**Background**

Families in small homes want table football, but a full-size table fills a room. They need a light foosball table that stands on its own legs, suits children and seated adults, and arrives as a flat pack. Two people play, one at each long side. The maker is a furniture and plastics shop.

**Goals**

- Eight rods and eleven figures a side, played with a common 28 mm ball.
- A playing surface of at least 650 x 340 mm.
- On every outfield rod, some figure can reach a ball anywhere across the width. A ball that stops in a corner comes back within reach.
- The ball is served without reaching between the rods. A scored ball stays in the goal until it is taken out by hand.
- Each side's score, up to ten, is kept on the table.

**Constraints**

- Volume: 20,000 tables a year.
- Floor space: 950 x 950 mm at most, with every handle drawn out. Height: 720 mm at most, with any figure turned feet up.
- Mass: 7 kg at most.
- The playing surface carries 300 N, spread out.
- Handles and figures hold on their rods against 90 N along the rod and 0.5 N·m of twist.
- A rod takes no permanent bend when a child leans on its drawn-out handle with 80 N.
- A rod slides under 5 N, without oil.
- The table stays upright on a 10 degree slope, wherever the rods are.
- Use is indoors and dry. One adult puts it together with hand tools.
- The shop has no edge-banding machine and cannot fold grooved board. It cuts sheet flat only.

# The design

## What the brief fixes first

The ball, the foot's swing and the rod spacing set the length. The width, the stroke and the handles set the floor space. The worst loads are 300 N on the field, 80 N down on a drawn-out handle, and 90 N with 0.5 N·m on a rod's joints.

## Rod spacing from the ball

A foot sweeps a 45 mm radius. At a pitch of 92 mm, neighbouring feet pass with 92 - 90 = 2 mm. On the centre line, a ball midway between two rods lies 46 mm across and 34 mm below each rod. Its near side is √(46² + 34²) - 14 = 43.2 mm away, so a foot reaches it by 1.8 mm.

Seven pitches and 49 mm at each end make a 742 mm field. It is 382 mm wide between the panels.

| Choice | Alternative | Why it loses |
|---|---|---|
| Pitch 92 mm | 107 mm, which fills the 950 mm length | The ball's near side is then 49 mm away, beyond a 45 mm foot |
| Teams of 1-3-4-3 | 1-2-5-3 | Two figures need a 158 mm stroke to cover the width. Drawn handles then span about 939 mm, and the lever on the rod grows from 183 to 224 mm |
| Tube rods, 7.94 x 1.5 mm | Solid bar of the same size | 18 % stronger, but adds 0.77 kg to a 6.7 kg table |
| Dished field | Flat field with corner ramps | Four more pieces to glue, and a joint for the ball to cross |
| L-section legs | One flat 9 mm board each | Across the table the board has 4,100 mm⁴ at its widest. The flange alone adds 12,400 mm⁴ |

## Bringing a dead ball back

The field is a flat 3 mm sheet. Curved grooves in the side panels spring it to a 20 m radius, so it rises 371² / 40,000 = 3.4 mm toward each goal. The slope is 1.8 % where a ball touches the goal wall and 1.4 % where the next rod can reach it. The bending strain is only 1.5 / 20,000, so no forming is needed. The rods step up from 594 to 598.5 mm above the floor to follow the rise, and the feet clear the field by 2.9 to 4.9 mm.

A pine bar, 35 x 15 mm, crosses under the middle. With all 300 N at its centre it sees 300 x 382 / 4 / 1,312 = 22 MPa; spread along it, they give 11 MPa, against 24 MPa for C24 pine. The field alone, as a strip across the width under the spread load, sees 13 MPa. Birch plywood this thin takes about 65 MPa along its face grain but only 10 across it, so the grain must run across the table; that isn't specified yet.

## Rods that slide, stop and do not bend

Each rod runs in two nylon bushings with a bore of 8.3 mm at the inner flange, which gives 0.36 mm of play there. A rod with its figures weighs about 0.25 kg, so at a friction of 0.25 it slides under about 0.6 N.

Rubber bumpers end the stroke against the bushing flanges: 101 mm on three-man rods and 100 mm on four-man rods. Three feet at 115 mm pitch, each about 15 mm wide, then just cover the gaps between them. The keeper's bumpers need stops of their own. Backed only by the figure, they would let his rod leave its bushing. The stops give him 117 mm.

The keeper's drawn-out handle has the longest lever, 183 mm from the bushing to mid-grip. The tube's section modulus is 41.8 mm³, so 80 N gives 350 MPa. Annealed 304 yields at about 210 MPa and would bend. Quarter-hard tube yields at about 515 MPa, so the temper is specified.

Pairs of dimples, 1 mm deep in the 1.5 mm wall, key the figures, stops and handles. The keeper's outer pair lies 30 mm inside the bushing, where 92 % of the moment is left and the section modulus falls to about 34 mm³. With 80 N at the handle's very tip and the rod turned a quarter, it sees at most 80 x 226 x 0.92 / 34 = 490 MPa.

## A goal that keeps the ball

Each goal box is 49 mm long. The ball rolls through a mouth 80 mm wide and strikes a soft lip about 5 mm above its middle, which turns it down into a pocket 14 mm below the field's edge. The pocket's floor falls to the middle, under an opening 120 mm wide. The throat there is 30.9 mm, so two fingers can lift the ball out.

The shop cannot fold grooved board, so the box is made of mitred strips glued round two blocks, which also take the side panel's screws. A ringed hole of 33.5 mm in each side panel serves the ball. On each goal a pointer clicks along a rail with eleven positions, 0 to 10.

## A stance as wide as the handles

Straight legs pack flat but stand narrow. On their own feet, 191 mm from the middle, the table would tip under about 60 N on a drawn-out handle, or 60 x 191 / 595 = 19 N along a rod. So the two legs at each end are bolted to a pine runner, 886 x 45 x 15 mm, and hang 10 mm clear of the floor. Its nylon glides stand 428 mm from the middle, under the tips of the drawn handles, so a lean on a handle can't tip the table.

A shove along a rod tips it only at 66 x 428 / 595 = 47 N. The glides are hard so that they skid first: at a friction of 0.25, with 80 N down on a handle's tip, they skid at (66 + 80) x 0.25 = 37 N.

## Pieces, materials and processes

| Pieces | Material | Process and what it asks |
|---|---|---|
| Side panels, 9 mm | Faced MDF | Routed; grooves 4 mm deep |
| Edge bands | ABS strip, 1 mm | Bent round 20 mm corners and glued, since there is no edge bander |
| Field | Faced plywood, 3 mm | Cut flat |
| Support bar, runners | Pine | Sawn, drilled |
| Goal strips and floors, 6 mm; blocks, 18 mm | MDF | Sawn or routed; openings cut before gluing |
| Leg boards and flanges, 9 mm; braces, 6 mm | MDF | Routed or sawn; each leg has a long rebated glue joint |
| Rods | Stainless 304 tube, quarter-hard | Cut, chamfered, dimpled, polished; one length, 635 mm |
| Figures; keeper stops | PVC; PP | Moulded round the rod; figures cored from the sole |
| Bushings and collars | PA6 | Moulded; they snap together through the panel |
| Handles | TPE, 90 Shore A | Moulded, with a side core for the bore |
| Pocket liners, rod plugs | TPE | Moulded; thin, even walls on liners |
| Serve rings, score rails and mounts | ABS | Moulded |
| Score pointers | Acetal | Moulded with a spring tongue |
| Bumpers | Rubber | Extruded, cut to length |

At 20,000 tables a year there are 440,000 figures and 320,000 bushings, which justifies moulds.

Bought parts are the ball, eight 5 x 25 screws for the goal boxes, two M4 screws with cross dowels for the bar, four press-in nylon glides for the runners, and twenty M6 bolts with washers and locking nuts for the legs, braces and runners.

## Order of assembly

1. Glue the legs and goal boxes, with the liners shut inside. Add the scorers.
2. Band the panels, snap in the bushings and glue in the serve rings.
3. Mould the figures and stops on the rods; add bumpers and plugs.
4. Screw both goal boxes and the bar to one panel, then slide the field into its grooves.
5. Feed in the rods, then fit and screw on the second panel.
6. Wet the handles and push them on.
7. Bolt on the legs, then the braces, then the runners, with their glides already pressed in.

## Check against the brief

| Target | Verdict |
|---|---|
| Eight rods, eleven figures a side | Met |
| Field 650 x 340 mm | Met: 742 x 382 mm |
| Reach across the width | Met: the end feet overlap a ball at the wall by 10 mm |
| Corner ball returns | To be tested: 1.4 to 1.8 % slope |
| Serving the 28 mm ball | Met: 33.5 mm bore |
| Scored ball stays in | To be tested |
| Score to ten | Met |
| Floor space 950 x 950 mm | Met: 845 x 886 mm over the runners; the drawn handles span 857 mm |
| Height 720 mm | Met: 644 mm, feet up |
| Mass 7 kg | To be weighed: boards 4.0, runners 0.6, rods 1.2, the rest 0.9, about 6.7 kg |
| 300 N on the field | Met by the sums above, once the field's grain is specified. With two diagonal glides carrying, each takes (300 + 66) / 2 = 183 N. Its runner sees 183 x 256 / 5,000 = 9.4 MPa and levers 183 x 600 / 344 = 319 N onto the near leg: 5.9 MPa at the runner's bolt. The glide stands 58.5 mm outside the inner of the panel's two bolts, so the outer one sees up to 319 x 58.5 / 30 = 622 N, or 11.5 MPa. Eurocode 5's rule for particleboard gives a characteristic strength of about 26 MPa, before safety factors. The bar's end screws, at 150 N each, put about 5 MPa on the panels |
| 90 N and 0.5 N·m | To be tested: estimates are 250 N and 1.0 N·m for the loosest handle. With both at once, a figure's keys see 16 MPa in shear |
| 80 N on a drawn-out handle | Rod met at mid-grip: at most 80 x 183 x 0.92 / 34 = 396 MPa against 515 MPa. At the handle's very tip, 490 MPa leaves only 5 %, so that is to be tested. The table doesn't tip, as its glides stand under the handle's tip |
| Slides under 5 N | Met by calculation: 0.6 N; to be confirmed |
| 10 degree slope | Met: 29 degrees, even with all the weight at rod height and every rod slid one way |
| One adult, hand tools | Tools met: keys, spanner, screwdriver. Fitting the second panel over eight rod ends alone is to be tested |
| Flat pack | Carton yet to be drawn; longest piece 886 mm, thickest 49 mm |
| Children, seated adults | To be tried: rods 594 to 599 mm up; the leg length can follow |
| Indoors and dry | Met: standard MDF is made for dry rooms |
| Sheet cut flat only | No board is folded; the shop must confirm that it can cut the mitres |

The weak spots are my trade-offs; the first two must also pass their tests before release:

- The table still tips at 47 N along a rod if its glides don't skid first. They must be tested to skid below that on common floors, carpet too, even with 80 N down on a handle's tip. If a floor grips above 47 / 146 = 0.32, they need a slicker face, such as PTFE. The runners' ends also stand 243 mm out from the side panels, where a foot can catch them. That hazard is open: the ends need a bright colour, and the buyer must be asked whether they may stay.
- The leg bolts sit 24 mm above the panel's lower edge, or four bolt diameters; with only 9 mm, a hard kick on a foot could break that edge. Kick tests on a runner's end must show whether 24 mm is enough. Each 10 mm more adds about 0.1 kg, and about 0.3 kg is left.
- The keeper reaches a ball midway to the next rod by only 0.2 mm; the other rod reaches it by 1.4 mm.
- A hopping shot may bounce out of the short goal box. The length limit leaves about 50 mm more at each end if tests call for it.

design.py (build123d, millimetres) builds the pieces and their assembly, and ends with product, the parts list, where each made piece names the folder of its shop programs. Its other words: bodies: what moves as one, the first standing still; joins: how the copies of a body hold; joints: a tree, each at 0 in the pose drawn; holds_by: the pair that keeps a setting, or hand, or load; loose: taken away before the rest moves; flexible: thin and springy; stops: copies that meet at the end of a range; followers: pushed along until they touch; order: each copy with the way it comes from, and how far; show: about six seconds of the product at work; limbs: a latch, tab or flap that bends as part of its piece; carries: the load of its use; yearly: how many are made in a year; spec: the ratings, loads, sizes and flows of such a product. Part 1 of 2:

FILE: design.py
"""Compact foosball table: an MDF cabinet on four L-section legs, with eight rods and 22 figures."""
from math import asin, degrees, radians, sqrt, tan

from build123d import *


PLAY, DRAFT = 0.3, 0.01  # of moulded seats

# Cabinet: the boards that show are cut from sheet that comes faced with coloured film
LENGTH, WIDTH, HEIGHT, DEPTH = 845, 400, 612, 105  # deep enough to leave four bolt diameters under the leg bolts
PANEL, BOARD = 9, 6  # sides and legs; goal boxes and braces
UNDERSIDE = HEIGHT - DEPTH
BAND, CORNER_R = 1, 20
INSIDE = WIDTH / 2 - PANEL
SERVE_Z, SERVE_HOLE, SERVE_BORE, SERVE_FLANGE = 573, 37, 33.5, 39.5

# Field: a flat sheet that the grooves spring into a shallow dish, so that a dead ball rolls out of the corners
FIELD_LENGTH, FIELD_Z, FIELD_R = 742, 546, 20000
FIELD_T = 3
GROOVE_DEPTH, END_GROOVE_DEPTH, GROOVE_PLAY, FIELD_PLAY = 4, 3, 0.4, 0.3
BAR_W, BAR_H = 35, 15
BAR_Z = FIELD_Z - FIELD_T - BAR_H / 2
BAR_SCREW_D, BAR_SCREW_L, BAR_SCREW_HOLE = 4, 40, 4.5
DOWEL_D, DOWEL_HOLE, DOWEL_Y = 8, 8.2, INSIDE - 25  # a cross dowel takes each screw
BAR_BORE_DEPTH = BAR_SCREW_L - PANEL + 2

GOAL_X, GOAL_L, GOAL_Z, GOAL_H, BEVEL = FIELD_LENGTH / 2, 49, HEIGHT - 89, 88, 24
GOAL_ROOM = GOAL_L - 2 * BOARD
MOUTH_W, MOUTH_TOP, MOUTH_R = 80, 588, 8
OPENING_W, OPENING_R, OPENING_DOWN, OPENING_UP = 120, 10, 20, 23  # down the end and up the bevel, from their fold
GOAL_SCREW_X, GOAL_SCREW_ZS = 397.5, (544, 590)
GOAL_SCREW_D, GOAL_SCREW_L, GOAL_SCREW_HOLE, GOAL_PILOT = 5, 25, 5.5, 3.5
BLOCK_T = 18
LINER_W, LINER_WALL, LINER_DRAFT, LINER_PLAY, LINER_SEAT = 130, 1.5, 0.6, 0.5, 2
LINER_SEAT_W = LINER_W + LINER_PLAY
POCKET_Z, POCKET_SAG = 535, 6  # the liner's floor falls to its middle
LIP_H, LIP_LAP, LIP_OVERHANG, LIP_SLOPE_H = 3, 3, 3, 8  # the lip lies on the opening's sill and leans into the pocket
ROOM_X, ROOM_Z, ROOM_H = GOAL_X + GOAL_L / 2, GOAL_Z + BOARD, GOAL_H - 2 * BOARD
ROOM_BEVEL = BEVEL - BOARD * (2 - sqrt(2))
BLOCK_OUTLINE = [(-GOAL_ROOM / 2, 0), (GOAL_ROOM / 2, 0), (GOAL_ROOM / 2, ROOM_H - ROOM_BEVEL), (GOAL_ROOM / 2 - ROOM_BEVEL, ROOM_H), (-GOAL_ROOM / 2, ROOM_H)]
BLOCK_PILOTS = [(GOAL_SCREW_X - ROOM_X, z - ROOM_Z) for z in GOAL_SCREW_ZS]

# Stand
LEG_X, LEG_TOP, LEG_TOP_W, LEG_FOOT_W, FLANGE_W = 332, 545.5, 67, 45, 30
REBATE = PANEL / 2
LEG_BOLT_XS, LEG_BOLT_Z = (281, 311), 531
LEG_HOLE, SHOULDER_PLAY = 6.2, 0.05  # close holes, and a top edge that butts under the field, keep a leg from racking
BRACE_Z, BRACE_H, BRACE_BOLT_Y, BRACE_BOLT_PITCH = 210, 75, 172, 40
BRACE_BOLT_ZS = (BRACE_Z - BRACE_BOLT_PITCH / 2, BRACE_Z + BRACE_BOLT_PITCH / 2)
BOLT_D, BOLT_HOLE, LEG_BOLT_L, BRACE_BOLT_L = 6, 6.5, 30, 25
BOLT_HEAD_D, BOLT_HEAD_H, WASHER_T = 13, 1.8, 1.6
LEG_FOOT_Z = 10  # the legs hang on the runners, clear of the floor
RUNNER_L, RUNNER_H, RUNNER_T, RUNNER_CHAMFER = 886, 45, 15, 15
RUNNER_BOLT_Z, RUNNER_BOLT_L = 30, 35
GLIDE_Y, GLIDE_D, GLIDE_H = 428, 15, 5  # under the tips of the drawn handles
GLIDE_PEG_D, GLIDE_PEG_L, GLIDE_HOLE = 5.1, 12, 5

# Rods: 5/16 inch tube
ROD_D, ROD_CHAMFER, ROD_PITCH = 7.938, 0.4, 92
ROD_WALL, ROD_TEMPER = 1.5, "quarter-hard as drawn, not annealed"
ROD_ZS = (594, 595, 596.5, 598.5)  # from the middle toward each goal
ROD_TIP, HANDLE_AT = 293, 284  # from the middle of the row of figures
ROD_IN_HANDLE, HANDLE_BORE, HANDLE_KEY_AT = 58, 7.5, 19
HANDLE_HARDNESS = "90 Shore A"  # a firm grade, which keeps its grip on the rod
FIGURE_PITCH = {1: 0, 3: 115, 4: 77}
DIMPLE_D, DIMPLE_POINT, DIMPLE_LAND = 2.5, 0.75, 0.25  # a pair of dimples keys each figure, stop and handle
PLUG_D, PLUG_H = 7.6, 1.5
PLUG_STEM_D, PLUG_STEM_L = 5.3, 12
BUMPER_D, BUMPER_L, BUMPER_BORE = 15, 11, 7.3
STOP_AT, STOP_D, STOP_L = 114, 16, 10
BUSH_FLANGE, FLANGE_T = 16.5, 2.5
BUSH_HOLE, BUSH_SLEEVE, BUSH_NECK, BUSH_BORE = 12, 11.85, 10.9, 8.3
COLLAR_BORE, COLLAR_LAND, SLIT_W, SLIT_ROOT = 11.1, 1, 1.2, 2.5
SNAP_PLAY = 0.4  # under the bushing's barbs, so that they catch on a thick board too
BALL_D = 28

# A figure faces +X, with the rod along Y; its foot reaches a ball that lies midway between two rods.
# Trunk: height, half depth, half width. Leg: radius, height.
FIGURE_W, FOOT_Z, FOOT_SIZE = 24, -45, (9, 15.5, 9.5)
TRUNK = [(-18, 5.6, 8), (-15, 5.9, 8.3), (-11.5, 6.2, 8.4), (-7, 6.8, 8.6), (-1, 8.2, 9.4), (3.5, 8.5, 10.2), (7, 7.6, 10.2), (9.5, 5.8, 9), (11.3, 3.2, 6)]
LEG = [(4, -17), (3.7, -21.5), (3.5, -25), (3.9, -29.5), (3.5, -36)]
HEAD_Z, HEAD_R, HAIR = 18.7, 6, 0.5
HEAD_W = 7.8  # a round head would be too thick a lump to mould
LEG_Y, ARM_R, ARM_Z, HAND_R, NECK_R = 2.9, 4.6, (5, 7), 6.2, 2.8

# The handle stands along Z on its collar. Profile: radius, height.
HANDLE_L, HANDLE_AF = 86, 24
HANDLE_PROFILE = [(13.8, 4), (10.8, 11), (8.2, 24), (9.8, 38), (12.5, 53), (13.5, 66), (11.8, 77), (6.6, 84), (0, HANDLE_L)]
HANDLE_RINGS = (48, 58, 68)
HANDLE_SLOTS = [(2, 31, 81), (5.8, 35, 80), (9.5, 51, 74)]  # offset, from, to

# Scorers
SCORE_X, SCORE_STEP, SCORE_STEPS = 383.5, 12, 10
RAIL_W, RAIL_T, RAIL_Z = 11, 3, 3
SCORE_W, SCORE_WALL, POINTER_L, MOUNT_L, MOUNT_H = 15, 1.5, 16, 17, 9
SCORE_TRAVEL = SCORE_STEP * SCORE_STEPS
MOUNT_Y = (SCORE_TRAVEL + POINTER_L + MOUNT_L) / 2
MOUNT_HOLE, MOUNT_PEG, RAIL_IN_MOUNT = 5, 4.85, 12
RAIL_L = SCORE_TRAVEL + POINTER_L + 2 * RAIL_IN_MOUNT
TONGUE_W, TONGUE_T, CLICK, CLICK_R, PRELOAD = 5.6, 0.8, 0.2, 2, 0.3
CHANNEL_W = RAIL_W + 2 * PLAY
TONGUE_Z, TONGUE_GAP_X = RAIL_Z - PLAY - TONGUE_T, 3.8

# From the left: figures, side of the handle (-1 is near), shirt, and how far the rod is slid and turned
RODS = [(1, -1, "White", 0, 0), (3, -1, "Yellow", -11, -3), (3, 1, "Red", -6, 8), (4, -1, "Yellow", -13, -10),
        (4, 1, "Red", 2, 7), (3, -1, "Yellow", 16, 0), (3, 1, "Red", 15, 12), (1, 1, "Blue", 8, 2)]

BASE = (Align.CENTER, Align.CENTER, Align.MIN)


def field_z(x):
    return FIELD_Z + FIELD_R - sqrt(FIELD_R**2 - x**2)


def row(count):
    """Where the figures stand along a rod."""
    return [(k - (count - 1) / 2) * FIGURE_PITCH[count] for k in range(count)]


def bumper_at(count):
    """The inner face of a rod's bumpers."""
    return STOP_AT + STOP_L / 2 if count == 1 else row(count)[-1] + FIGURE_W / 2


def both(*values):
    return [side * value for value in values for side in (-1, 1)]


ROD_XZ = sorted((x, z) for k, z in enumerate(ROD_ZS) for x in both((k + 0.5) * ROD_PITCH))
SILL_Z = field_z(GOAL_X) - FIELD_T - GROOVE_PLAY / 2
END_GROOVE_W = FIELD_T + GROOVE_PLAY + 0.2
SIDE_GROOVE_END = GOAL_X + BOARD
BRACE_L = 2 * (INSIDE - PANEL)
BRACE_HOLES = [(y, z - BRACE_Z) for y in both(BRACE_BOLT_Y) for z in BRACE_BOLT_ZS]
FIELD_SIZE = [2 * (half - FIELD_PLAY) for half in (GOAL_X + END_GROOVE_DEPTH, INSIDE + GROOVE_DEPTH)]
SIDE_HOLES = {BUSH_HOLE: ROD_XZ, LEG_HOLE: [(x, LEG_BOLT_Z) for x in both(*LEG_BOLT_XS)],
              GOAL_SCREW_HOLE: [(x, z) for x in both(GOAL_SCREW_X) for z in GOAL_SCREW_ZS]}


def make_side_panel():
    """Flat, grooved face up; y is the height over the floor."""
    with BuildPart() as panel:
        with BuildSketch() as outline:
            with Locations((0, UNDERSIDE)):
                Rectangle(LENGTH - 2 * BAND, DEPTH - BAND, align=(Align.CENTER, Align.MIN))
            fillet(outline.vertices().group_by(Axis.Y)[-1], CORNER_R - BAND)
            for d, places in {**SIDE_HOLES, SERVE_HOLE: [(0, SERVE_Z)]}.items():
                with Locations(places):
                    Circle(d / 2, mode=Mode.SUBTRACT)
        extrude(amount=PANEL)
        with BuildSketch(Plane.XY.offset(PANEL)):
            arc = ThreePointArc([(x, field_z(x) - FIELD_T / 2) for x in (-SIDE_GROOVE_END, 0, SIDE_GROOVE_END)], mode=Mode.PRIVATE)
            SlotArc(arc, FIELD_T + GROOVE_PLAY)
        extrude(amount=-GROOVE_DEPTH, mode=Mode.SUBTRACT)
        with Locations(Pos(0, BAR_Z) * Rot(X=180)):
            CounterSinkHole(BAR_SCREW_HOLE / 2, BAR_SCREW_D, counter_sink_angle=90)
    return panel.part


def make_edge_band():
    with BuildPart() as band:
        with BuildSketch():
            with Locations((0, UNDERSIDE)):
                RectangleRounded(LENGTH, 2 * DEPTH, CORNER_R)
                RectangleRounded(LENGTH - 2 * BAND, 2 * (DEPTH - BAND), CORNER_R - BAND, mode=Mode.SUBTRACT)
            split(bisect_by=Plane.ZX.offset(UNDERSIDE))
        extrude(amount=PANEL)
    return band.part


def make_field():
    """As it lies in the grooves. The origin is the middle of its playing face."""
    with BuildPart() as field:
        with BuildSketch(Plane.XZ):
            with Locations((0, FIELD_R)):
                Circle(FIELD_R + FIELD_T)
                Circle(FIELD_R, mode=Mode.SUBTRACT)
            Rectangle(FIELD_SIZE[0], DEPTH, mode=Mode.INTERSECT)
        extrude(amount=FIELD_SIZE[1] / 2, both=True)
    return field.part


def make_support_bar():
    with BuildPart() as bar:
        Box(BAR_W, 2 * INSIDE, BAR_H)
        with Locations(Plane.XZ.offset(INSIDE), Plane.XZ.reverse().offset(INSIDE)):
            Hole(BAR_SCREW_HOLE / 2, BAR_BORE_DEPTH)
        with Locations([(0, y) for y in both(DOWEL_Y)]):
            Hole(DOWEL_HOLE / 2)
    return bar.part


def mitred(width, first, second):
    """The section of a goal box strip, show face up, with the mitres of its two edges."""
    return [(0, 0), (BOARD * tan(radians(first)), -BOARD), (width - BOARD * tan(radians(second)), -BOARD), (width, 0)]


SLOPE = BEVEL * sqrt(2)
WALL_SECTION, TOP_SECTION = mitred(GOAL_H, 0, 45), mitred(GOAL_L - BEVEL, 45, 22.5)
BEVEL_SECTION, END_SECTION = mitred(SLOPE, 22.5, 22.5), mitred(GOAL_H - BEVEL, 22.5, 0)


def strip(section):
    with BuildPart() as board:
        with BuildSketch(Plane.YZ):
            Polygon(section, align=None)
        extrude(amount=INSIDE, both=True)
    return board.part


def make_goal_wall():
    with BuildPart() as wall:
        add(strip(WALL_SECTION))
        with Locations((0, SILL_Z - GOAL_Z)):
            Box(WIDTH, END_GROOVE_W, END_GROOVE_DEPTH, align=(Align.CENTER, Align.MIN, Align.MAX), mode=Mode.SUBTRACT)
        with BuildSketch():
            with Locations((0, SILL_Z - GOAL_Z)):
                RectangleRounded(MOUTH_W, MOUTH_TOP - SILL_Z, MOUTH_R, align=(Align.CENTER, Align.MIN))
        extrude(amount=-BOARD, mode=Mode.SUBTRACT)
    return wall.part


def make_goal_top():
    with BuildPart() as top:
        add(strip(TOP_SECTION))
        with Locations([(x, SCORE_X - GOAL_X) for x in both(MOUNT_Y)]):
            Hole(MOUNT_HOLE / 2)
    return top.part


def notched(section, fold, height):
    """A strip with its half of the ball opening."""
    with BuildPart() as board:
        add(strip(section))
        with BuildSketch(), Locations((0, fold)):
            RectangleRounded(OPENING_W, 2 * height, OPENING_R)
        extrude(amount=-BOARD, mode=Mode.SUBTRACT)
    return board.part


def make_goal_bevel():
    return notched(BEVEL_SECTION, SLOPE, OPENING_UP)


def make_goal_end():
    return notched(END_SECTION, 0, OPENING_DOWN)


def make_goal_floor():
    with BuildPart() as floor:
        Box(2 * INSIDE, GOAL_ROOM, BOARD, align=BASE)
        with Locations((0, 0, BOARD - LINER_SEAT)):
            Box(LINER_SEAT_W, GOAL_L, BOARD, align=BASE, mode=Mode.SUBTRACT)
    return floor.part


def make_goal_block():
    with BuildPart() as block:
        with BuildSketch():
            Polygon(BLOCK_OUTLINE, align=None)
        extrude(amount=BLOCK_T)
        with Locations(BLOCK_PILOTS):
            Hole(GOAL_PILOT / 2)
    return block.part


def liner_rooms():
    """The rooms over and under the liner's floor, open toward the goal mouth."""
    half, z = LINER_W / 2 - LINER_WALL, POCKET_Z - ROOM_Z
    with BuildPart() as rooms:
        for floor, end in ((z, ROOM_H + BOARD), (z - LINER_WALL, -BOARD)):
            with BuildSketch(Plane.YZ.offset((LINER_PLAY - GOAL_ROOM) / 2)):
                Polygon([(-half, floor + POCKET_SAG), (0, floor), (half, floor + POCKET_SAG), (half, end), (-half, end)][::1 if end > 0 else -1], align=None)
            extrude(amount=GOAL_ROOM - LINER_PLAY - LINER_WALL, taper=LINER_DRAFT)
    return rooms.part


def make_pocket_liner():
    """A soft black scoop behind the goal mouth, seated in the goal floor and shut in by the strips.
    Its lip meets a shot above the ball's middle and turns it down; its floor rolls the ball under the opening."""
    back, sill = (GOAL_ROOM - LINER_PLAY) / 2, GOAL_H - BEVEL - OPENING_DOWN - BOARD
    inner, top, root = back - LINER_WALL, sill + LIP_H, sill + LIP_H - 1 - LIP_SLOPE_H
    with BuildPart() as liner:
        with BuildSketch(Plane.YZ.offset(-back)), Locations((0, -LINER_SEAT)):
            Rectangle(LINER_W, ROOM_H + LINER_SEAT - LINER_PLAY, align=(Align.CENTER, Align.MIN))
        extrude(amount=2 * back, taper=LINER_DRAFT)
        with BuildSketch(Plane.XZ):
            Polygon([(x, z - LINER_PLAY if z else -BOARD) for x, z in BLOCK_OUTLINE], align=None)
        extrude(amount=LINER_W, both=True, mode=Mode.INTERSECT)
        add(liner_rooms(), mode=Mode.SUBTRACT)
        with Locations((back, 0, sill + PLAY)):
            Box(2 * BOARD, OPENING_W + 2, ROOM_H, align=BASE, mode=Mode.SUBTRACT)
        with BuildSketch(Plane.XZ):
            Polygon((inner, root), (back, root), (back, sill + PLAY), (back + LIP_LAP, sill + PLAY + 0.1), (back + LIP_LAP, top - PLAY),
                    (inner, top), (inner - LIP_OVERHANG, top - PLAY), (inner - LIP_OVERHANG, root + LIP_SLOPE_H), align=None)
        extrude(amount=OPENING_W / 2 - OPENING_R, both=True)
    return liner.part


def leg_outline(hand):
    top = [(field_z(LEG_X - y) - FIELD_T - SHOULDER_PLAY, hand * y) for y in (0, LEG_TOP_W)]
    return [(LEG_FOOT_Z, 0), *top, (LEG_FOOT_Z, hand * LEG_FOOT_W)][::hand]


def leg_holes(hand):
    return [(LEG_BOLT_Z, hand * (LEG_X - x)) for x in LEG_BOLT_XS]


def leg_board(hand):
    """The tapered board of a leg, flat with its inner face up; x is the height over the floor."""
    with BuildPart() as board:
        with BuildSketch():
            Polygon(leg_outline(hand), align=None)
        extrude(amount=PANEL)
        with Locations((0, 0, PANEL - REBATE)):
            Box(HEIGHT, 2 * PANEL, REBATE, align=(Align.MIN, Align.CENTER, Align.MIN), mode=Mode.SUBTRACT)
        with Locations(leg_holes(hand)):
            Hole(LEG_HOLE / 2)
    return board.part


def make_left_leg_board():
    return leg_board(1)


def make_right_leg_board():
    return leg_board(-1)


def make_leg_flange():
    """The narrow board of a leg, upright; y runs from the leg's outer face."""
    with BuildPart() as flange:
        with Locations((0, PANEL - REBATE, LEG_FOOT_Z)):
            Box(PANEL, FLANGE_W - PANEL + REBATE, LEG_TOP - LEG_FOOT_Z, align=(Align.CENTER, Align.MIN, Align.MIN))
        with Locations(Plane.YZ), Locations([(INSIDE - BRACE_BOLT_Y, z) for z in (RUNNER_BOLT_Z, *BRACE_BOLT_ZS)]):
            Hole(BOLT_HOLE / 2)
    return flange.part


def make_brace():
    with BuildPart() as brace:
        Box(BRACE_L, BRACE_H, BOARD, align=BASE)
        with Locations(BRACE_HOLES):
            Hole(BOLT_HOLE / 2)
    return brace.part


def make_runner():
    """Joins the two legs at an end and reaches out under the drawn handles. Flat, outer face up; y is the height over the floor."""
    with BuildPart() as runner:
        with BuildSketch() as outline:
            with Locations((0, GLIDE_H)):
                Rectangle(RUNNER_L, RUNNER_H, align=(Align.CENTER, Align.MIN))
            chamfer(outline.vertices().group_by(Axis.Y)[-1], RUNNER_CHAMFER)
            with Locations([(y, RUNNER_BOLT_Z) for y in both(BRACE_BOLT_Y)]):
                Circle(BOLT_HOLE / 2, mode=Mode.SUBTRACT)
        extrude(amount=RUNNER_T)
        with Locations(Plane.XZ.offset(-GLIDE_H)), Locations([(y, RUNNER_T / 2) for y in both(GLIDE_Y)]):
            Hole(GLIDE_HOLE / 2, GLIDE_PEG_L + 1)
    return runner.part


def make_glide():
    """A hard foot with a peg that is pressed into the runner; the origin is on the floor."""
    r, peg, tip = GLIDE_D / 2, GLIDE_PEG_D / 2, GLIDE_H + GLIDE_PEG_L
    return turned([(0, 0), (r - 1, 0), (r, 1), (r, GLIDE_H), (peg, GLIDE_H), (peg, tip - 1), (peg - 0.5, tip), (0, tip)])


def turned(profile):
    """A solid of revolution about Z from (radius, z) corners."""
    with BuildPart() as solid:
        with BuildSketch(Plane.XZ):
            Polygon(profile, align=None)
        revolve(axis=Axis.Z)
    return solid.part


def flanged(profile):
    """A sleeve that stands on z = 0, over a flange with a broken rim. Its profile runs from the flange's root round to the flange's face."""
    f = BUSH_FLANGE / 2
    return turned([(f - 0.8, -FLANGE_T), (f, 0.8 - FLANGE_T), (f, 0), *profile])


def bushing_slits():
    with BuildPart() as slits:
        with BuildSketch(Plane.XY.offset(SLIT_ROOT)):
            Rectangle(BUSH_FLANGE, SLIT_W)
            Rectangle(SLIT_W, BUSH_FLANGE)
        extrude(amount=2 * PANEL, taper=-1)
    return slits.part


def make_bushing():
    """Goes through the panel from the field's side and carries the rod. Four barbed fingers snap into the collar."""
    s, neck, r = BUSH_SLEEVE / 2, BUSH_NECK / 2, BUSH_BORE / 2
    step, catch, tip = PANEL - PLAY, PANEL + COLLAR_LAND + SNAP_PLAY, PANEL + FLANGE_T
    with BuildPart() as bushing:
        add(flanged([(s, 0), (s, step), (neck, step), (neck, catch), (s, catch), (s, catch + 0.3), (neck - 0.1, tip),
                     (r + DRAFT * (tip + FLANGE_T), tip), (r, -FLANGE_T)]))
        add(bushing_slits(), mode=Mode.SUBTRACT)
    return bushing.part

def make_bushing_collar():
    """A ring on the panel's outer face, with a recess for the bushing's barbs: the two flanges trap the panel."""
    r, recess = COLLAR_BORE / 2, BUSH_SLEEVE / 2 + 0.15
    return flanged([(r + 0.3, 0), (r, -0.4), (r, -COLLAR_LAND), (recess, -COLLAR_LAND), (recess + 0.05, -FLANGE_T)])


def make_serve_ring():
    """Glued in from outside; it ends just short of the inner face, out of the ball's way."""
    r, s, f, tip = SERVE_BORE / 2, SERVE_HOLE / 2 - 0.05, SERVE_FLANGE / 2, PANEL - 0.2
    return turned([(r + 0.5, -1.8), (f - 1.5, -1.6), (f, -0.9), (f, 0), (s, 0), (s - DRAFT * tip, tip), (r + DRAFT * (tip + 1), tip), (r, -1)])


def rod_dimples(count):
    return [-HANDLE_AT - HANDLE_KEY_AT, *row(count), *(both(STOP_AT) if count == 1 else [])]


def dimple_pair():
    """Two drill points that face each other across a rod along Y."""
    r = DIMPLE_D / 2
    with BuildPart() as pair:
        with Locations(Plane.YZ, Plane.ZY), Locations((0, 0, ROD_D / 2 - DIMPLE_LAND)):
            add(turned([(0, -DIMPLE_POINT), (r, 0), (r, 1), (0, 1)]))
    return pair.part


def rod_seat(length):
    """The stretch of rod that a figure or a stop is moulded round."""
    with BuildPart() as seat:
        Cylinder(ROD_D / 2, length, rotation=(90, 0, 0))
        add(dimple_pair(), mode=Mode.SUBTRACT)
    return seat.part


def rod(count):
    """Along Y, with the handle's end toward -Y."""
    with BuildPart() as tube:
        with BuildSketch(Plane.XZ.offset(-ROD_TIP)):
            Circle(ROD_D / 2)
            Circle(ROD_D / 2 - ROD_WALL, mode=Mode.SUBTRACT)
        extrude(amount=ROD_TIP + HANDLE_AT + ROD_IN_HANDLE)
        chamfer(tube.edges().filter_by(GeomType.CIRCLE).sort_by(SortBy.RADIUS)[-2:], ROD_CHAMFER)
        with Locations([(0, y) for y in rod_dimples(count)]):
            add(dimple_pair(), mode=Mode.SUBTRACT)
    return tube.part


def make_keeper_rod():
    return rod(1)


def make_three_man_rod():
    return rod(3)


def make_four_man_rod():
    return rod(4)


def make_rod_plug():
    """A soft head that covers the tube's tip and passes the bushings, on a stem that is squeezed into the bore."""
    r = PLUG_STEM_D / 2
    with BuildPart() as plug:
        Cylinder(PLUG_D / 2, PLUG_H, align=BASE)
        fillet(plug.edges().sort_by(Axis.Z)[-1], 1.2)
        add(turned([(0, 0), (0, -PLUG_STEM_L), (r - 0.7, -PLUG_STEM_L), (r - DRAFT * PLUG_STEM_L, 2 - PLUG_STEM_L), (r, 0)]))
    return plug.part


def figure_core():
    """Hollows the foot, the legs and the hips from the sole."""
    with BuildPart() as core:
        with BuildSketch(Plane.XY.offset(FOOT_Z)):
            RectangleRounded(FOOT_SIZE[0] - 4.2, FOOT_SIZE[1] - 4.4, 1)
        extrude(amount=FOOT_SIZE[2] - 2.5, taper=1)
        with Locations([(0, y, FOOT_Z) for y in both(LEG_Y)]):
            Cone(2.1, 1.7, -FOOT_Z - ROD_D, align=BASE)
    return core.part


def head(hair=0):
    with BuildPart() as ball:
        with BuildSketch(Plane.XY.offset(HEAD_Z)):
            RectangleRounded(2 * (HEAD_R + hair), HEAD_W + hair, HEAD_W / 2 - 0.5 + hair)
            split(bisect_by=Plane.YZ)
        revolve(axis=Axis((0, 0, HEAD_Z), (0, 1, 0)))
    return ball.part


def make_figure():
    """One moulding, shot round the rod: it shrinks on and fills the dimples."""
    with BuildPart() as leg:
        with BuildSketch(Plane.XZ):
            with BuildLine():
                Spline(LEG)
                Polyline(LEG[-1], (0, LEG[-1][1]), (0, LEG[0][1]), LEG[0])
            make_face()
        revolve(axis=Axis.Z)
    with BuildPart() as arm:
        with BuildSketch(Plane.XZ):
            SlotCenterPoint(*((0, z) for z in ARM_Z), 2 * ARM_R)
            split(bisect_by=Plane.YZ)
        revolve(axis=Axis.Z)
    with BuildPart() as hair:
        add(head(HAIR))
        with Locations((0, 0, HEAD_Z + 2.5), (-2 * HEAD_R, 0, HEAD_Z - 3.5)):
            Box(2 * HEAD_R + 2, 20, 10, align=(Align.MIN, Align.CENTER, Align.MAX), mode=Mode.SUBTRACT)
    with BuildPart() as figure:
        for z, depth, width in TRUNK:
            with BuildSketch(Plane.XY.offset(z)):
                Ellipse(depth, width)
        loft()
        with Locations([(0, y) for y in both(LEG_Y)]):
            add(leg.part)
        with Locations([(0, y) for y in both(FIGURE_W / 2 - ARM_R - 0.2)]):
            add(arm.part)
        with BuildSketch(Plane.XY) as hands:
            Rectangle(HAND_R, FIGURE_W, align=(Align.MIN, Align.CENTER))
            chamfer(hands.vertices().group_by(Axis.X)[-1], 1)
        revolve(axis=Axis.Y)
        with BuildSketch(Plane.YZ), Locations((0, FOOT_Z)):
            RectangleRounded(*FOOT_SIZE[1:], 1.2, align=(Align.CENTER, Align.MIN))
        extrude(amount=FOOT_SIZE[0] / 2, both=True, taper=3)
        with Locations((0, 0, TRUNK[-1][0] - 1)):
            Cylinder(NECK_R, 5, align=BASE)
        add(head())
        add(hair.part)
        with Locations((HEAD_R - 0.2, 0, HEAD_Z - 0.5)):
            Sphere(1.1, rotation=(0, 90, 0))
        add(rod_seat(2 * FIGURE_W), mode=Mode.SUBTRACT)
        add(figure_core(), mode=Mode.SUBTRACT)
    return figure.part


def make_bumper():
    with BuildPart() as bumper:
        Cylinder(BUMPER_D / 2, BUMPER_L, align=BASE)
        Hole(BUMPER_BORE / 2)
    return bumper.part


def make_keeper_stop():
    """A ring, moulded round the rod like the figures; it backs a bumper."""
    with BuildPart() as stop:
        with BuildSketch() as half:
            Polygon((0, -STOP_L / 2), (STOP_D / 2, 0.1 - STOP_L / 2), (STOP_D / 2, STOP_L / 2 - 0.1), (0, STOP_L / 2), align=None)
            fillet(half.vertices().group_by(Axis.X)[-1], 1)
        revolve(axis=Axis.Y)
        add(rod_seat(2 * STOP_L), mode=Mode.SUBTRACT)
    return stop.part


def handle_form():
    """The handle before its bore and the hollow of its collar."""
    with BuildPart() as slots:
        with BuildSketch(Plane.YZ.offset(1.2)):
            for apart, start, end in HANDLE_SLOTS:
                with Locations([(y, (start + end) / 2) for y in both(apart)]):
                    SlotOverall(end - start, 1.4, rotation=90)
        extrude(amount=14, taper=-1)
        mirror(about=Plane.YZ)
        Cylinder(6.3, HANDLE_L, align=BASE, mode=Mode.SUBTRACT)
    with BuildPart() as handle:
        with BuildSketch(Plane.XZ):
            with BuildLine():
                grip = Spline(HANDLE_PROFILE, tangents=((-0.5, 1), (-1, 0)))
                Polyline(HANDLE_PROFILE[-1], (0, 0), (HANDLE_PROFILE[0][0] - 0.5, 0), HANDLE_PROFILE[0])
            make_face()
            with Locations([(grip.intersect(Axis((0, z, 0), (1, 0, 0)))[0].X, z) for z in HANDLE_RINGS]):
                Circle(0.9, mode=Mode.SUBTRACT)
        revolve(axis=Axis.Z)
        with BuildSketch():
            Circle(HANDLE_AF)
            RegularPolygon(HANDLE_AF / 2, 6, major_radius=False, rotation=90, mode=Mode.SUBTRACT)
        extrude(amount=HANDLE_L / 4, mode=Mode.SUBTRACT)
        add(slots.part, mode=Mode.SUBTRACT)
    return handle.part


def handle_core():
    """The bore, with a lead-in, two nubs for the rod's dimples and a coring beyond the rod's end, and the hollow of the collar."""
    r = HANDLE_BORE / 2
    with BuildPart() as core:
        add(turned([(0, 0), (10, 0), (9.8, 4), (7.4, 12.5), (5.9, 12.5), (5.6, 1), (r + 0.6, 1), (r, 4), (r, ROD_IN_HANDLE),
                    (r - 0.8, ROD_IN_HANDLE), (r - 1.1, HANDLE_L - 4), (0, HANDLE_L - 4)]))
        with Locations(Pos(Z=HANDLE_KEY_AT) * Rot(Z=90)):
            add(dimple_pair(), mode=Mode.SUBTRACT)
    return core.part


def make_handle():
    """A soft grip, wetted and pushed onto the rod up to the bore's shoulder; it twists off again."""
    with BuildPart() as handle:
        add(handle_form())
        add(handle_core(), mode=Mode.SUBTRACT)
    return handle.part


def make_ball():
    with BuildPart() as ball:
        Sphere(BALL_D / 2)
    return ball.part


def make_score_rail():
    """A tick on top and a notch underneath for each goal; the origin is on the goal top."""
    marks = [k * SCORE_STEP - SCORE_TRAVEL / 2 for k in range(SCORE_STEPS + 1)]
    with BuildPart() as rail:
        with BuildSketch(Plane.XY.offset(RAIL_Z)):
            RectangleRounded(RAIL_W, RAIL_L, 1.5)
        extrude(amount=RAIL_T, taper=1)
        with Locations([(0, y, RAIL_Z + RAIL_T) for y in marks]):
            Box(7, 1.2, 0.8, mode=Mode.SUBTRACT)
        with Locations([(0, y, RAIL_Z + CLICK - CLICK_R) for y in marks]):
            Cylinder(CLICK_R, SCORE_W, rotation=(0, 90, 0), mode=Mode.SUBTRACT)
    return rail.part


def rail_socket():
    with BuildPart() as socket:
        with BuildSketch(Plane.XZ.offset(MOUNT_L / 2 - RAIL_IN_MOUNT - 2 * PLAY)), Locations((0, RAIL_Z + RAIL_T / 2)):
            Rectangle(RAIL_W + PLAY, RAIL_T + PLAY)
        extrude(amount=3 * MOUNT_L, taper=-0.55)
    return socket.part


def make_score_mount():
    """A block with a socket for the rail's end, open toward -Y, and a hollow peg that is glued into the goal top."""
    peg = MOUNT_PEG / 2
    with BuildPart() as mount:
        with BuildSketch():
            RectangleRounded(SCORE_W, MOUNT_L, 1.5)
        extrude(amount=MOUNT_H, taper=0.6)
        fillet(mount.edges().group_by(Axis.Z)[-1], 1.2)
        add(rail_socket(), mode=Mode.SUBTRACT)
        add(turned([(0, 0), (1, 0), (1.1, -BOARD), (peg - 0.5, -BOARD), (peg, 1 - BOARD), (peg, 0), (peg, 1), (0, 1)]))
        with Locations((0, 0, MOUNT_H - 1.5)):
            Cone(1.4, 1.6, 1.5, align=BASE, mode=Mode.SUBTRACT)
    return mount.part


def make_score_pointer():
    """A slider with a window. Under the window a lip holds it on, and a tongue presses into the rail's notches."""
    roof = RAIL_Z + RAIL_T
    with BuildPart() as pointer:
        with BuildSketch(Plane.XY.offset(TONGUE_Z)):
            RectangleRounded(SCORE_W, POINTER_L, 1.5)
        extrude(amount=roof + SCORE_WALL - TONGUE_Z, taper=1)
        fillet(pointer.edges().group_by(Axis.Z)[-1], 0.8)
        with BuildSketch(Plane.XY.offset(roof)), Locations([(0, y) for y in both(POINTER_L / 2)]):
            Rectangle(CHANNEL_W, POINTER_L / 2)
        extrude(amount=-roof, taper=-1, mode=Mode.SUBTRACT)
        with BuildSketch(Plane.XY.offset(TONGUE_Z)):
            Rectangle(CHANNEL_W, POINTER_L / 2)
        extrude(amount=MOUNT_H, taper=-1, mode=Mode.SUBTRACT)
        with BuildSketch(Plane.XY.offset(TONGUE_Z)):
            Rectangle(CHANNEL_W + 0.2, TONGUE_W)
            with Locations((TONGUE_GAP_X, 0)):
                Rectangle(1.1, TONGUE_W, mode=Mode.SUBTRACT)
        extrude(amount=TONGUE_T)
        with BuildSketch(Plane.YZ.offset(1.7)):
            with Locations((0, RAIL_Z + CLICK + PRELOAD - CLICK_R)):
                Circle(CLICK_R)
            split(bisect_by=Plane.XZ.offset(-TONGUE_Z - TONGUE_T / 2), keep=Keep.BOTTOM)
        extrude(amount=1.5)
    return pointer.part


def flat_head(d, length, key, point=False):
    """A furniture connector bolt or screw, with a flat head and a hexagon socket."""
    with BuildPart() as screw:
        add(turned([(0, -length), (0.2 if point else d / 2 - 0.6, -length), (d / 2, (1.2 * d if point else 0.6) - length), (d / 2, 0),
                    (BOLT_HEAD_D / 2, 0), (BOLT_HEAD_D / 2, BOLT_HEAD_H - 0.8), (BOLT_HEAD_D / 2 - 1.2, BOLT_HEAD_H), (0, BOLT_HEAD_H)]))
        with BuildSketch(Plane.XY.offset(BOLT_HEAD_H)):
            RegularPolygon(key / 2, 6, major_radius=False)
        extrude(amount=-2.5, mode=Mode.SUBTRACT)
    return screw.part


def make_bar_screw():
    r = BAR_SCREW_D / 2
    with BuildPart() as screw:
        add(turned([(0, -BAR_SCREW_L), (r - 0.4, -BAR_SCREW_L), (r, 0.4 - BAR_SCREW_L), (r, -r), (2 * r, 0), (0, 0)]))
        with BuildSketch():
            Rectangle(4, 0.9)
            Rectangle(0.9, 4)
        extrude(amount=-1.5, mode=Mode.SUBTRACT)
    return screw.part


def make_nut():
    """With a nylon insert, against shaking loose."""
    with BuildPart() as nut:
        with BuildSketch():
            RegularPolygon(5, 6, major_radius=False)
            Circle(BOLT_D / 2, mode=Mode.SUBTRACT)
        extrude(amount=7)
        add(turned([(0, 0), (4.9, 0), (6, 0.7), (6, 4.5), (4.7, 5.2), (4.7, 6.3), (4, 7), (0, 7)]), mode=Mode.INTERSECT)
    return nut.part


def make_washer():
    return turned([(3.2, 0), (6, 0), (6, WASHER_T), (3.2, WASHER_T)])


def make_cross_dowel():
    """A barrel nut, threaded across its middle, with a slot underneath to line it up."""
    with BuildPart() as dowel:
        Cylinder(DOWEL_D / 2, BAR_H - 1)
        with Locations(Plane.XZ):
            Hole(BAR_SCREW_D / 2)
        with Locations((0, 0, (1 - BAR_H) / 2)):
            Box(1.2, DOWEL_D, 1.5, align=BASE, mode=Mode.SUBTRACT)
    return dowel.part


# Places. The table is the same after a half turn: the first of each pair is the near side or the right end.
PAIR = [Rot(), Rot(Z=180)]
SIDES = [turn * Plane((0, -WIDTH / 2, 0), x_dir=(-1, 0, 0), z_dir=(0, 1, 0)).location for turn in PAIR]
ROD_AT = [Pos(x, slid, z) * Rot(Y=tilt) * PAIR[side > 0] for (x, z), (_, side, _, slid, tilt) in zip(ROD_XZ, RODS)]
FIGURES = [(k, shirt, ROD_AT[k] * Pos(Y=y)) for k, (count, _, shirt, _, _) in enumerate(RODS) for y in row(count)]
OUTWARD = [Rot(X=-90), Rot(X=90)]  # Z toward a rod's tip, and toward its handle
LEG_BOLTS = [side * Pos(x, z) * Rot(X=180) for side in SIDES for x, z in SIDE_HOLES[LEG_HOLE]]
BRACE_BOLTS = [turn * Pos(LEG_X, y, z) * Rot(Y=90) for turn in PAIR for y in both(BRACE_BOLT_Y) for z in BRACE_BOLT_ZS]
RUNNER_BOLTS = [turn * Pos(LEG_X + RUNNER_T, y, RUNNER_BOLT_Z) * Rot(Y=90) for turn in PAIR for y in both(BRACE_BOLT_Y)]
NUT_SEATS = [at * Rot(X=180) * Pos(Z=PANEL + t) for bolts, t in ((LEG_BOLTS, PANEL), (BRACE_BOLTS, BOARD), (RUNNER_BOLTS, RUNNER_T)) for at in bolts]
SCORERS = [turn * Pos(SCORE_X, 0, GOAL_Z + GOAL_H) for turn in PAIR]
POINTERS = [at * Pos(Y=-SCORE_TRAVEL / 2) for at in SCORERS]
UPRIGHT = Plane((0, 0, 0), x_dir=(0, 0, 1), z_dir=(0, 1, 0)).location


def goal_strips(x, z, turn):
    """A strip of each goal box, from the corner of the section where it starts."""
    return [end * Pos(GOAL_X + x, 0, GOAL_Z + z) * Rot(Y=turn) * Rot(Z=180) * Plane.YZ.location for end in PAIR]


if __name__ == "__main__":
    side_panel, edge_band, field, support_bar = make_side_panel(), make_edge_band(), make_field(), make_support_bar()
    bushing, bushing_collar, serve_ring = make_bushing(), make_bushing_collar(), make_serve_ring()
    goal_wall, goal_top, goal_bevel, goal_end = make_goal_wall(), make_goal_top(), make_goal_bevel(), make_goal_end()
    goal_floor, goal_block, pocket_liner = make_goal_floor(), make_goal_block(), make_pocket_liner()
    score_rail, score_mount, score_pointer = make_score_rail(), make_score_mount(), make_score_pointer()
    left_board, right_board, leg_flange, brace = make_left_leg_board(), make_right_leg_board(), make_leg_flange(), make_brace()
    runner, glide = make_runner(), make_glide()
    keeper_rod, three_man_rod, four_man_rod = make_keeper_rod(), make_three_man_rod(), make_four_man_rod()
    figure, handle, bumper, keeper_stop = make_figure(), make_handle(), make_bumper(), make_keeper_stop()
    rod_plug, cross_dowel, ball = make_rod_plug(), make_cross_dowel(), make_ball()
    goal_screw, bar_screw, nut, washer = flat_head(GOAL_SCREW_D, GOAL_SCREW_L, 3, point=True), make_bar_screw(), make_nut(), make_washer()
    leg_bolt, brace_bolt = flat_head(BOLT_D, LEG_BOLT_L, 4), flat_head(BOLT_D, BRACE_BOLT_L, 4)
    runner_bolt = flat_head(BOLT_D, RUNNER_BOLT_L, 4)
    assembly = Compound(children=[
        *[side * side_panel for side in SIDES],  # Side panel
        *[side * edge_band for side in SIDES],  # Edge band
        *[side * Pos(x, z, PANEL) * Rot(X=180) * bushing for side in SIDES for x, z in ROD_XZ],  # Bushing
        *[side * Pos(x, z) * bushing_collar for side in SIDES for x, z in ROD_XZ],  # Bushing collar
        *[side * Pos(0, SERVE_Z) * serve_ring for side in SIDES],  # Serve ring
        Pos(Z=FIELD_Z) * field,  # Field-1
        Pos(Z=BAR_Z) * support_bar,  # Support bar-1
        *[turn * Pos(0, -DOWEL_Y, BAR_Z) * cross_dowel for turn in PAIR],  # Cross dowel
        *[side * Pos(0, BAR_Z) * Rot(X=180) * bar_screw for side in SIDES],  # Bar screw
        *[at * goal_wall for at in goal_strips(0, 0, 0)],  # Goal wall
        *[at * goal_top for at in goal_strips(0, GOAL_H, 90)],  # Goal top
        *[at * goal_bevel for at in goal_strips(GOAL_L - BEVEL, GOAL_H, 135)],  # Goal bevel
        *[at * goal_end for at in goal_strips(GOAL_L, GOAL_H - BEVEL, 180)],  # Goal end
        *[end * Pos(ROOM_X, 0, GOAL_Z) * Rot(Z=90) * goal_floor for end in PAIR],  # Goal floor
        *[end * Pos(ROOM_X, y, ROOM_Z) * Rot(X=90) * goal_block for end in PAIR for y in (BLOCK_T - INSIDE, INSIDE)],  # Goal block
        *[end * Pos(ROOM_X, 0, ROOM_Z) * pocket_liner for end in PAIR],  # Pocket liner
        *[side * Pos(x, z) * Rot(X=180) * goal_screw for side in SIDES for x, z in SIDE_HOLES[GOAL_SCREW_HOLE]],  # Goal screw
        *[at * score_rail for at in SCORERS],  # Score rail
        *[at * turn * Pos(Y=MOUNT_Y) * score_mount for at in SCORERS for turn in PAIR],  # Score mount
        *[at * score_pointer for at in POINTERS],  # Score pointer
        *[turn * Pos(-LEG_X, -INSIDE) * UPRIGHT * left_board for turn in PAIR],  # Left leg board
        *[turn * Pos(LEG_X, -INSIDE) * UPRIGHT * right_board for turn in PAIR],  # Right leg board
        *[turn * Pos(x, -INSIDE) * leg_flange for turn in PAIR for x in both(LEG_X - PANEL / 2)],  # Leg flange
        *[end * Pos(LEG_X, 0) * Plane.YZ.location * runner for end in PAIR],  # Runner
        *[end * Pos(LEG_X + RUNNER_T / 2, y) * glide for end in PAIR for y in both(GLIDE_Y)],  # Glide
        *[end * Pos(LEG_X - PANEL - BOARD, 0, BRACE_Z) * Plane.YZ.location * brace for end in PAIR],  # Brace
        *[at * leg_bolt for at in LEG_BOLTS],  # Leg bolt
        *[at * brace_bolt for at in BRACE_BOLTS],  # Brace bolt
        *[at * runner_bolt for at in RUNNER_BOLTS],  # Runner bolt
        *[at * washer for at in NUT_SEATS],  # Washer
        *[at * Pos(Z=WASHER_T) * nut for at in NUT_SEATS],  # Nut
        *[at * keeper_rod for at, r in zip(ROD_AT, RODS) if r[0] == 1],  # Keeper rod
        *[at * three_man_rod for at, r in zip(ROD_AT, RODS) if r[0] == 3],  # Three-man rod
        *[at * four_man_rod for at, r in zip(ROD_AT, RODS) if r[0] == 4],  # Four-man rod
        *[at * figure for _, shirt, at in FIGURES if shirt == "Yellow"],  # Yellow figure
        *[at * figure for _, shirt, at in FIGURES if shirt == "Red"],  # Red figure
        ROD_AT[0] * figure,  # White figure-1
        ROD_AT[-1] * figure,  # Blue figure-1
        *[at * out * Pos(Z=bumper_at(r[0])) * bumper for at, r in zip(ROD_AT, RODS) for out in OUTWARD],  # Bumper
        *[at * Pos(Y=y) * keeper_stop for at in (ROD_AT[0], ROD_AT[-1]) for y in both(STOP_AT)],  # Keeper stop
        *[at * OUTWARD[0] * Pos(Z=ROD_TIP) * rod_plug for at in ROD_AT],  # Rod plug
        *[at * OUTWARD[1] * Pos(Z=HANDLE_AT) * Rot(Z=-90) * handle for at in ROD_AT],  # Handle
        Pos(Z=FIELD_Z + BALL_D / 2) * ball,  # Ball-1
    ])


def copies(name, *numbers):
    return [f"{name}-{n}" for n in numbers]


def put(names, way=None, travel=30):
    return {"put": names, "from": list(way), "travel": travel} if way else {"put": names}

def side_set(n):
    """A side panel with its band, bushings and serve ring: its joins and its steps."""
    out, panel, holes = 2 * n - 3, f"Side panel-{n}", range(8 * n - 7, 8 * n + 1)
    joins = [[f"Edge band-{n}", panel, "glue"], [f"Serve ring-{n}", panel, "glue"], *([f"Bushing collar-{k}", f"Bushing-{k}", "snap"] for k in holes)]
    return joins, [put([panel]), put([f"Edge band-{n}"], (0, 0, 1), DEPTH + 10), put(copies("Bushing", *holes), (0, -out, 0)),
                   put([f"Serve ring-{n}", *copies("Bushing collar", *holes)], (0, out, 0))]

def goal_set(n):
    """A goal box with its liner and scorer: its joins and its steps."""
    out = 3 - 2 * n
    wall, top, bevel, end, floor, liner, rail, pointer = (f"{name}-{n}" for name in (
        "Goal wall", "Goal top", "Goal bevel", "Goal end", "Goal floor", "Pocket liner", "Score rail", "Score pointer"))
    blocks, mounts = copies("Goal block", 2 * n - 1, 2 * n), copies("Score mount", 2 * n - 1, 2 * n)
    joins = [[board, block, "glue"] for board in (wall, top, bevel, end, floor) for block in blocks]
    joins += [[a, b, "glue"] for a, b in ((floor, wall), (wall, top), (top, bevel), (bevel, end), (end, floor))] + [[mount, top, "glue"] for mount in mounts]
    return joins, [put([floor]), put([*blocks, liner], (0, 0, 1)), put([wall], (-out, 0, 0)), put([end], (out, 0, 0)), put([top], (0, 0, 1)), put([bevel], (out, 0, 1)),
                   {"group": f"scorer {n}", "steps": [put([rail]), put([pointer], (0, -out, 0), 50), put(mounts[:1], (0, out, 0)), put(mounts[1:], (0, -out, 0))]},
                   put([f"@scorer {n}"], (0, 0, 1))]


def leg_set(n):
    """A leg: its joins and its steps."""
    hand, k, inward = "Left" if n % 2 else "Right", (n + 1) // 2, 1 if n < 3 else -1
    board, flange = f"{hand} leg board-{k}", f"Leg flange-{n}"
    return [[flange, board, "glue"]], [put([board]), put([flange], (0, inward, 0))]


def runner_set(n):
    """A runner with its glides: its joins and its steps."""
    runner, glides = f"Runner-{n}", copies("Glide", 2 * n - 1, 2 * n)
    return [[glide, runner, "press"] for glide in glides], [put([runner]), put(glides, (0, 0, -1))]


def rod_set(n):
    """A rod with its figures, stops, bumpers and plug: its joins and its steps."""
    count, side, shirt, _, _ = RODS[n - 1]
    tube = f"{ {1: 'Keeper', 3: 'Three-man', 4: 'Four-man'}[count]} rod-{sum(r[0] == count for r in RODS[:n])}"
    team = [k for k, colour, _ in FIGURES if colour == shirt]
    moulded = copies(f"{shirt} figure", *(i + 1 for i, k in enumerate(team) if k == n - 1)) + copies("Keeper stop", *{1: (1, 2), len(RODS): (3, 4)}.get(n, ()))
    bumpers, plug, ends = copies("Bumper", 2 * n - 1, 2 * n), f"Rod plug-{n}", ((0, -side, 0), (0, side, 0))
    joins = [[name, tube, "overmould"] for name in moulded] + [[name, tube, "press"] for name in (*bumpers, plug, f"Handle-{n}")]
    return joins, [put([tube]), put(moulded, ends[0], 600), *(put([bumper], way, 250) for bumper, way in zip(bumpers, ends)), put([plug], ends[0])]


def bolted(bolts, first, out):
    """Bolts go in from outside, washers and nuts from inside."""
    numbers, path = range(first, first + len(bolts)), [[-80 * v for v in out], [0, 0, -HEIGHT]]
    return [put(bolts, out, 45), *({"put": copies(name, *numbers), "path": path} for name in ("Washer", "Nut"))]


def rod_joint(n):
    count, _, _, slid, _ = RODS[n - 1]
    reach = INSIDE - FLANGE_T - bumper_at(count) - BUMPER_L
    x, z = ROD_XZ[n - 1]
    return {"name": f"rod {n}", "type": "turn-slide", "on": "table", "moves": f"rod {n}", "at": [x, 0, z], "axis": [0, 1, 0], "range": [-reach - slid, reach - slid]}


def rod_stops(n):
    """A bumper meets the near bushing at one end of the stroke, and the other meets the far one."""
    bumpers = copies("Bumper", 2 * n - 1, 2 * n)[::RODS[n - 1][1]]
    bushings = copies("Bushing", len(RODS) + 1 - n, len(RODS) + n)
    return [{"joint": f"rod {n}.slide", "at": at, "between": pair} for at, *pair in zip(rod_joint(n)["range"], bumpers, bushings)]


def made(folder, material, finish):
    return {"folder": folder, "material": material, "finish": finish}


def connector(name, d, length, pitch, sunk=0):
    return {"bought": name, "material": "steel", "finish": "blackened steel", "grams": round(length * d * d / 160 + 1.5),
            "threads": [{"male": True, "d": d, "pitch": pitch, "from": [0, 0, -sunk], "to": [0, 0, -length]}]}


SETS = {f"{kind} {n}": make(n) for kind, make, count in (("side", side_set, 2), ("goal", goal_set, 2), ("leg", leg_set, 4), ("runner", runner_set, 2), ("rod", rod_set, 8)) for n in range(1, count + 1)}
NUMBERS = range(1, len(RODS) + 1)
GOAL_ANGLE = degrees(asin((ROOM_X - LIP_OVERHANG) / FIELD_R))
OPEN_LANE = {"rod 1.slide": 35, "rod 2.slide": -25, "rod 3.slide": -30, "rod 6.slide": 25, "rod 7.slide": 25, "rod 8.slide": 30}
ORANGE, BROWN, BLACK = "#e07a22 paint", "#b25a28 paint", "black plastic"
SHIRTS = {"Yellow": "#ecd51e plastic", "Red": "#cc1f26 plastic", "White": "white plastic", "Blue": "#1c5fd0 plastic"}

product = {
    "name": "Foosball table",
    "yearly": 20000,
    "pieces": {
        "Side panel": made("side_panel", "MDF", ORANGE),
        "Edge band": made("edge_band", "ABS", BLACK),
        "Bushing": made("bushing", "PA6", BLACK),
        "Bushing collar": made("bushing_collar", "PA6", BLACK),
        "Serve ring": made("serve_ring", "ABS", BLACK),
        "Field": made("field", "plywood", "#284a30 paint"),
        "Support bar": made("support_bar", "pine", "pine"),
        **{f"Goal {board}": made(f"goal_{board}", "MDF", BROWN) for board in ("wall", "top", "bevel", "end")},
        "Goal floor": made("goal_floor", "MDF", "MDF"),
        "Goal block": made("goal_block", "MDF", "MDF"),
        "Pocket liner": made("pocket_liner", "TPE", BLACK),
        "Score rail": made("score_rail", "ABS", BLACK),
        "Score mount": made("score_mount", "ABS", SHIRTS["Red"]),
        "Score pointer": {**made("score_pointer", "acetal (POM)", SHIRTS["Red"]), "flexible": True},  # only its tongue flexes
        "Left leg board": made("left_leg_board", "MDF", "black paint"),
        "Right leg board": made("right_leg_board", "MDF", "black paint"),
        "Leg flange": made("leg_flange", "MDF", "black paint"),
        "Brace": made("brace", "MDF", "black paint"),
        "Runner": made("runner", "pine", "pine"),
        "Keeper rod": made("keeper_rod", "stainless steel 304", "stainless steel"),
        "Three-man rod": made("three_man_rod", "stainless steel 304", "stainless steel"),
        "Four-man rod": made("four_man_rod", "stainless steel 304", "stainless steel"),
        **{f"{shirt} figure": made("figure", "PVC", finish) for shirt, finish in SHIRTS.items()},
        "Bumper": made("bumper", "rubber", "black rubber"),
        "Keeper stop": made("keeper_stop", "PP", BLACK),
        "Rod plug": made("rod_plug", "TPE", BLACK),
        "Handle": made("handle", "TPE", BLACK),
        "Ball": {"bought": f"table football ball {BALL_D} mm", "material": "ABS", "finish": "white plastic", "grams": 11},
        "Goal screw": connector("flat-head furniture connector screw 5x25", GOAL_SCREW_D, GOAL_SCREW_L, -2.2),
        "Leg bolt": connector("flat-head furniture connector bolt M6x30", BOLT_D, LEG_BOLT_L, 1),
        "Brace bolt": connector("flat-head furniture connector bolt M6x25", BOLT_D, BRACE_BOLT_L, 1),
        "Runner bolt": connector("flat-head furniture connector bolt M6x35", BOLT_D, RUNNER_BOLT_L, 1),
        "Glide": {"bought": f"press-in furniture glide {GLIDE_D} mm", "material": "PA6", "finish": BLACK, "grams": 1.3},
        "Bar screw": connector("countersunk cross-recess screw ISO 7046 M4x40", BAR_SCREW_D, BAR_SCREW_L, 0.7, BAR_SCREW_D / 2),
        "Cross dowel": {"bought": "cross dowel nut M4, 8 x 14", "material": "steel", "finish": "zinc steel", "grams": 4.5,
                        "threads": [{"male": False, "d": BAR_SCREW_D, "pitch": 0.7, "from": [0, -DOWEL_D / 2, 0], "to": [0, DOWEL_D / 2, 0]}]},
        "Washer": {"bought": "ISO7089 M6"},
        "Nut": {"bought": "ISO7040 M6"},
    },
    "bodies": {
        "table": [],
        **{f"rod {n}": [f"Handle-{n}", *(name for step in SETS[f"rod {n}"][1] for name in step["put"])] for n in NUMBERS},
        **{f"pointer {n}": [f"Score pointer-{n}"] for n in (1, 2)},
        "ball": ["Ball-1"],
    },
    "joins": [join for joins, _ in SETS.values() for join in joins],
    "joints": [
        *map(rod_joint, NUMBERS),
        *({"name": f"score {n}", "type": "slide", "on": "table", "moves": f"pointer {n}", "at": list(at.position), "axis": [0, 3 - 2 * n, 0],
           "range": [0, SCORE_TRAVEL], "holds_by": [f"Score pointer-{n}", f"Score rail-{n}"]} for n, at in enumerate(POINTERS, 1)),
        {"name": "ball", "type": "turn-slide", "on": "table", "moves": "ball", "at": [0, 0, FIELD_Z + FIELD_R], "axis": [0, 0, 1], "about": [0, -1, 0],
         "range": [0, 100], "loose": True},
    ],
    "stops": [stop for n in NUMBERS for stop in rod_stops(n)],
    "limbs": [{"name": f"tongue {n}", "of": f"Score pointer-{n}", "box": [[0.1 - CHANNEL_W / 2, -TONGUE_W / 2 - 0.5, 0], [TONGUE_GAP_X, TONGUE_W / 2 + 0.5, RAIL_Z + 1]],
               "at": list((at * Pos(-CHANNEL_W / 2, 0, TONGUE_Z + TONGUE_T / 2)).position), "axis": [0, 3 - 2 * n, 0], "range": [0, 5]} for n, at in enumerate(POINTERS, 1)],
    "followers": [{"joint": f"tongue {n}", "between": [f"tongue {n}", f"Score rail-{n}"], "toward": -1} for n in (1, 2)],
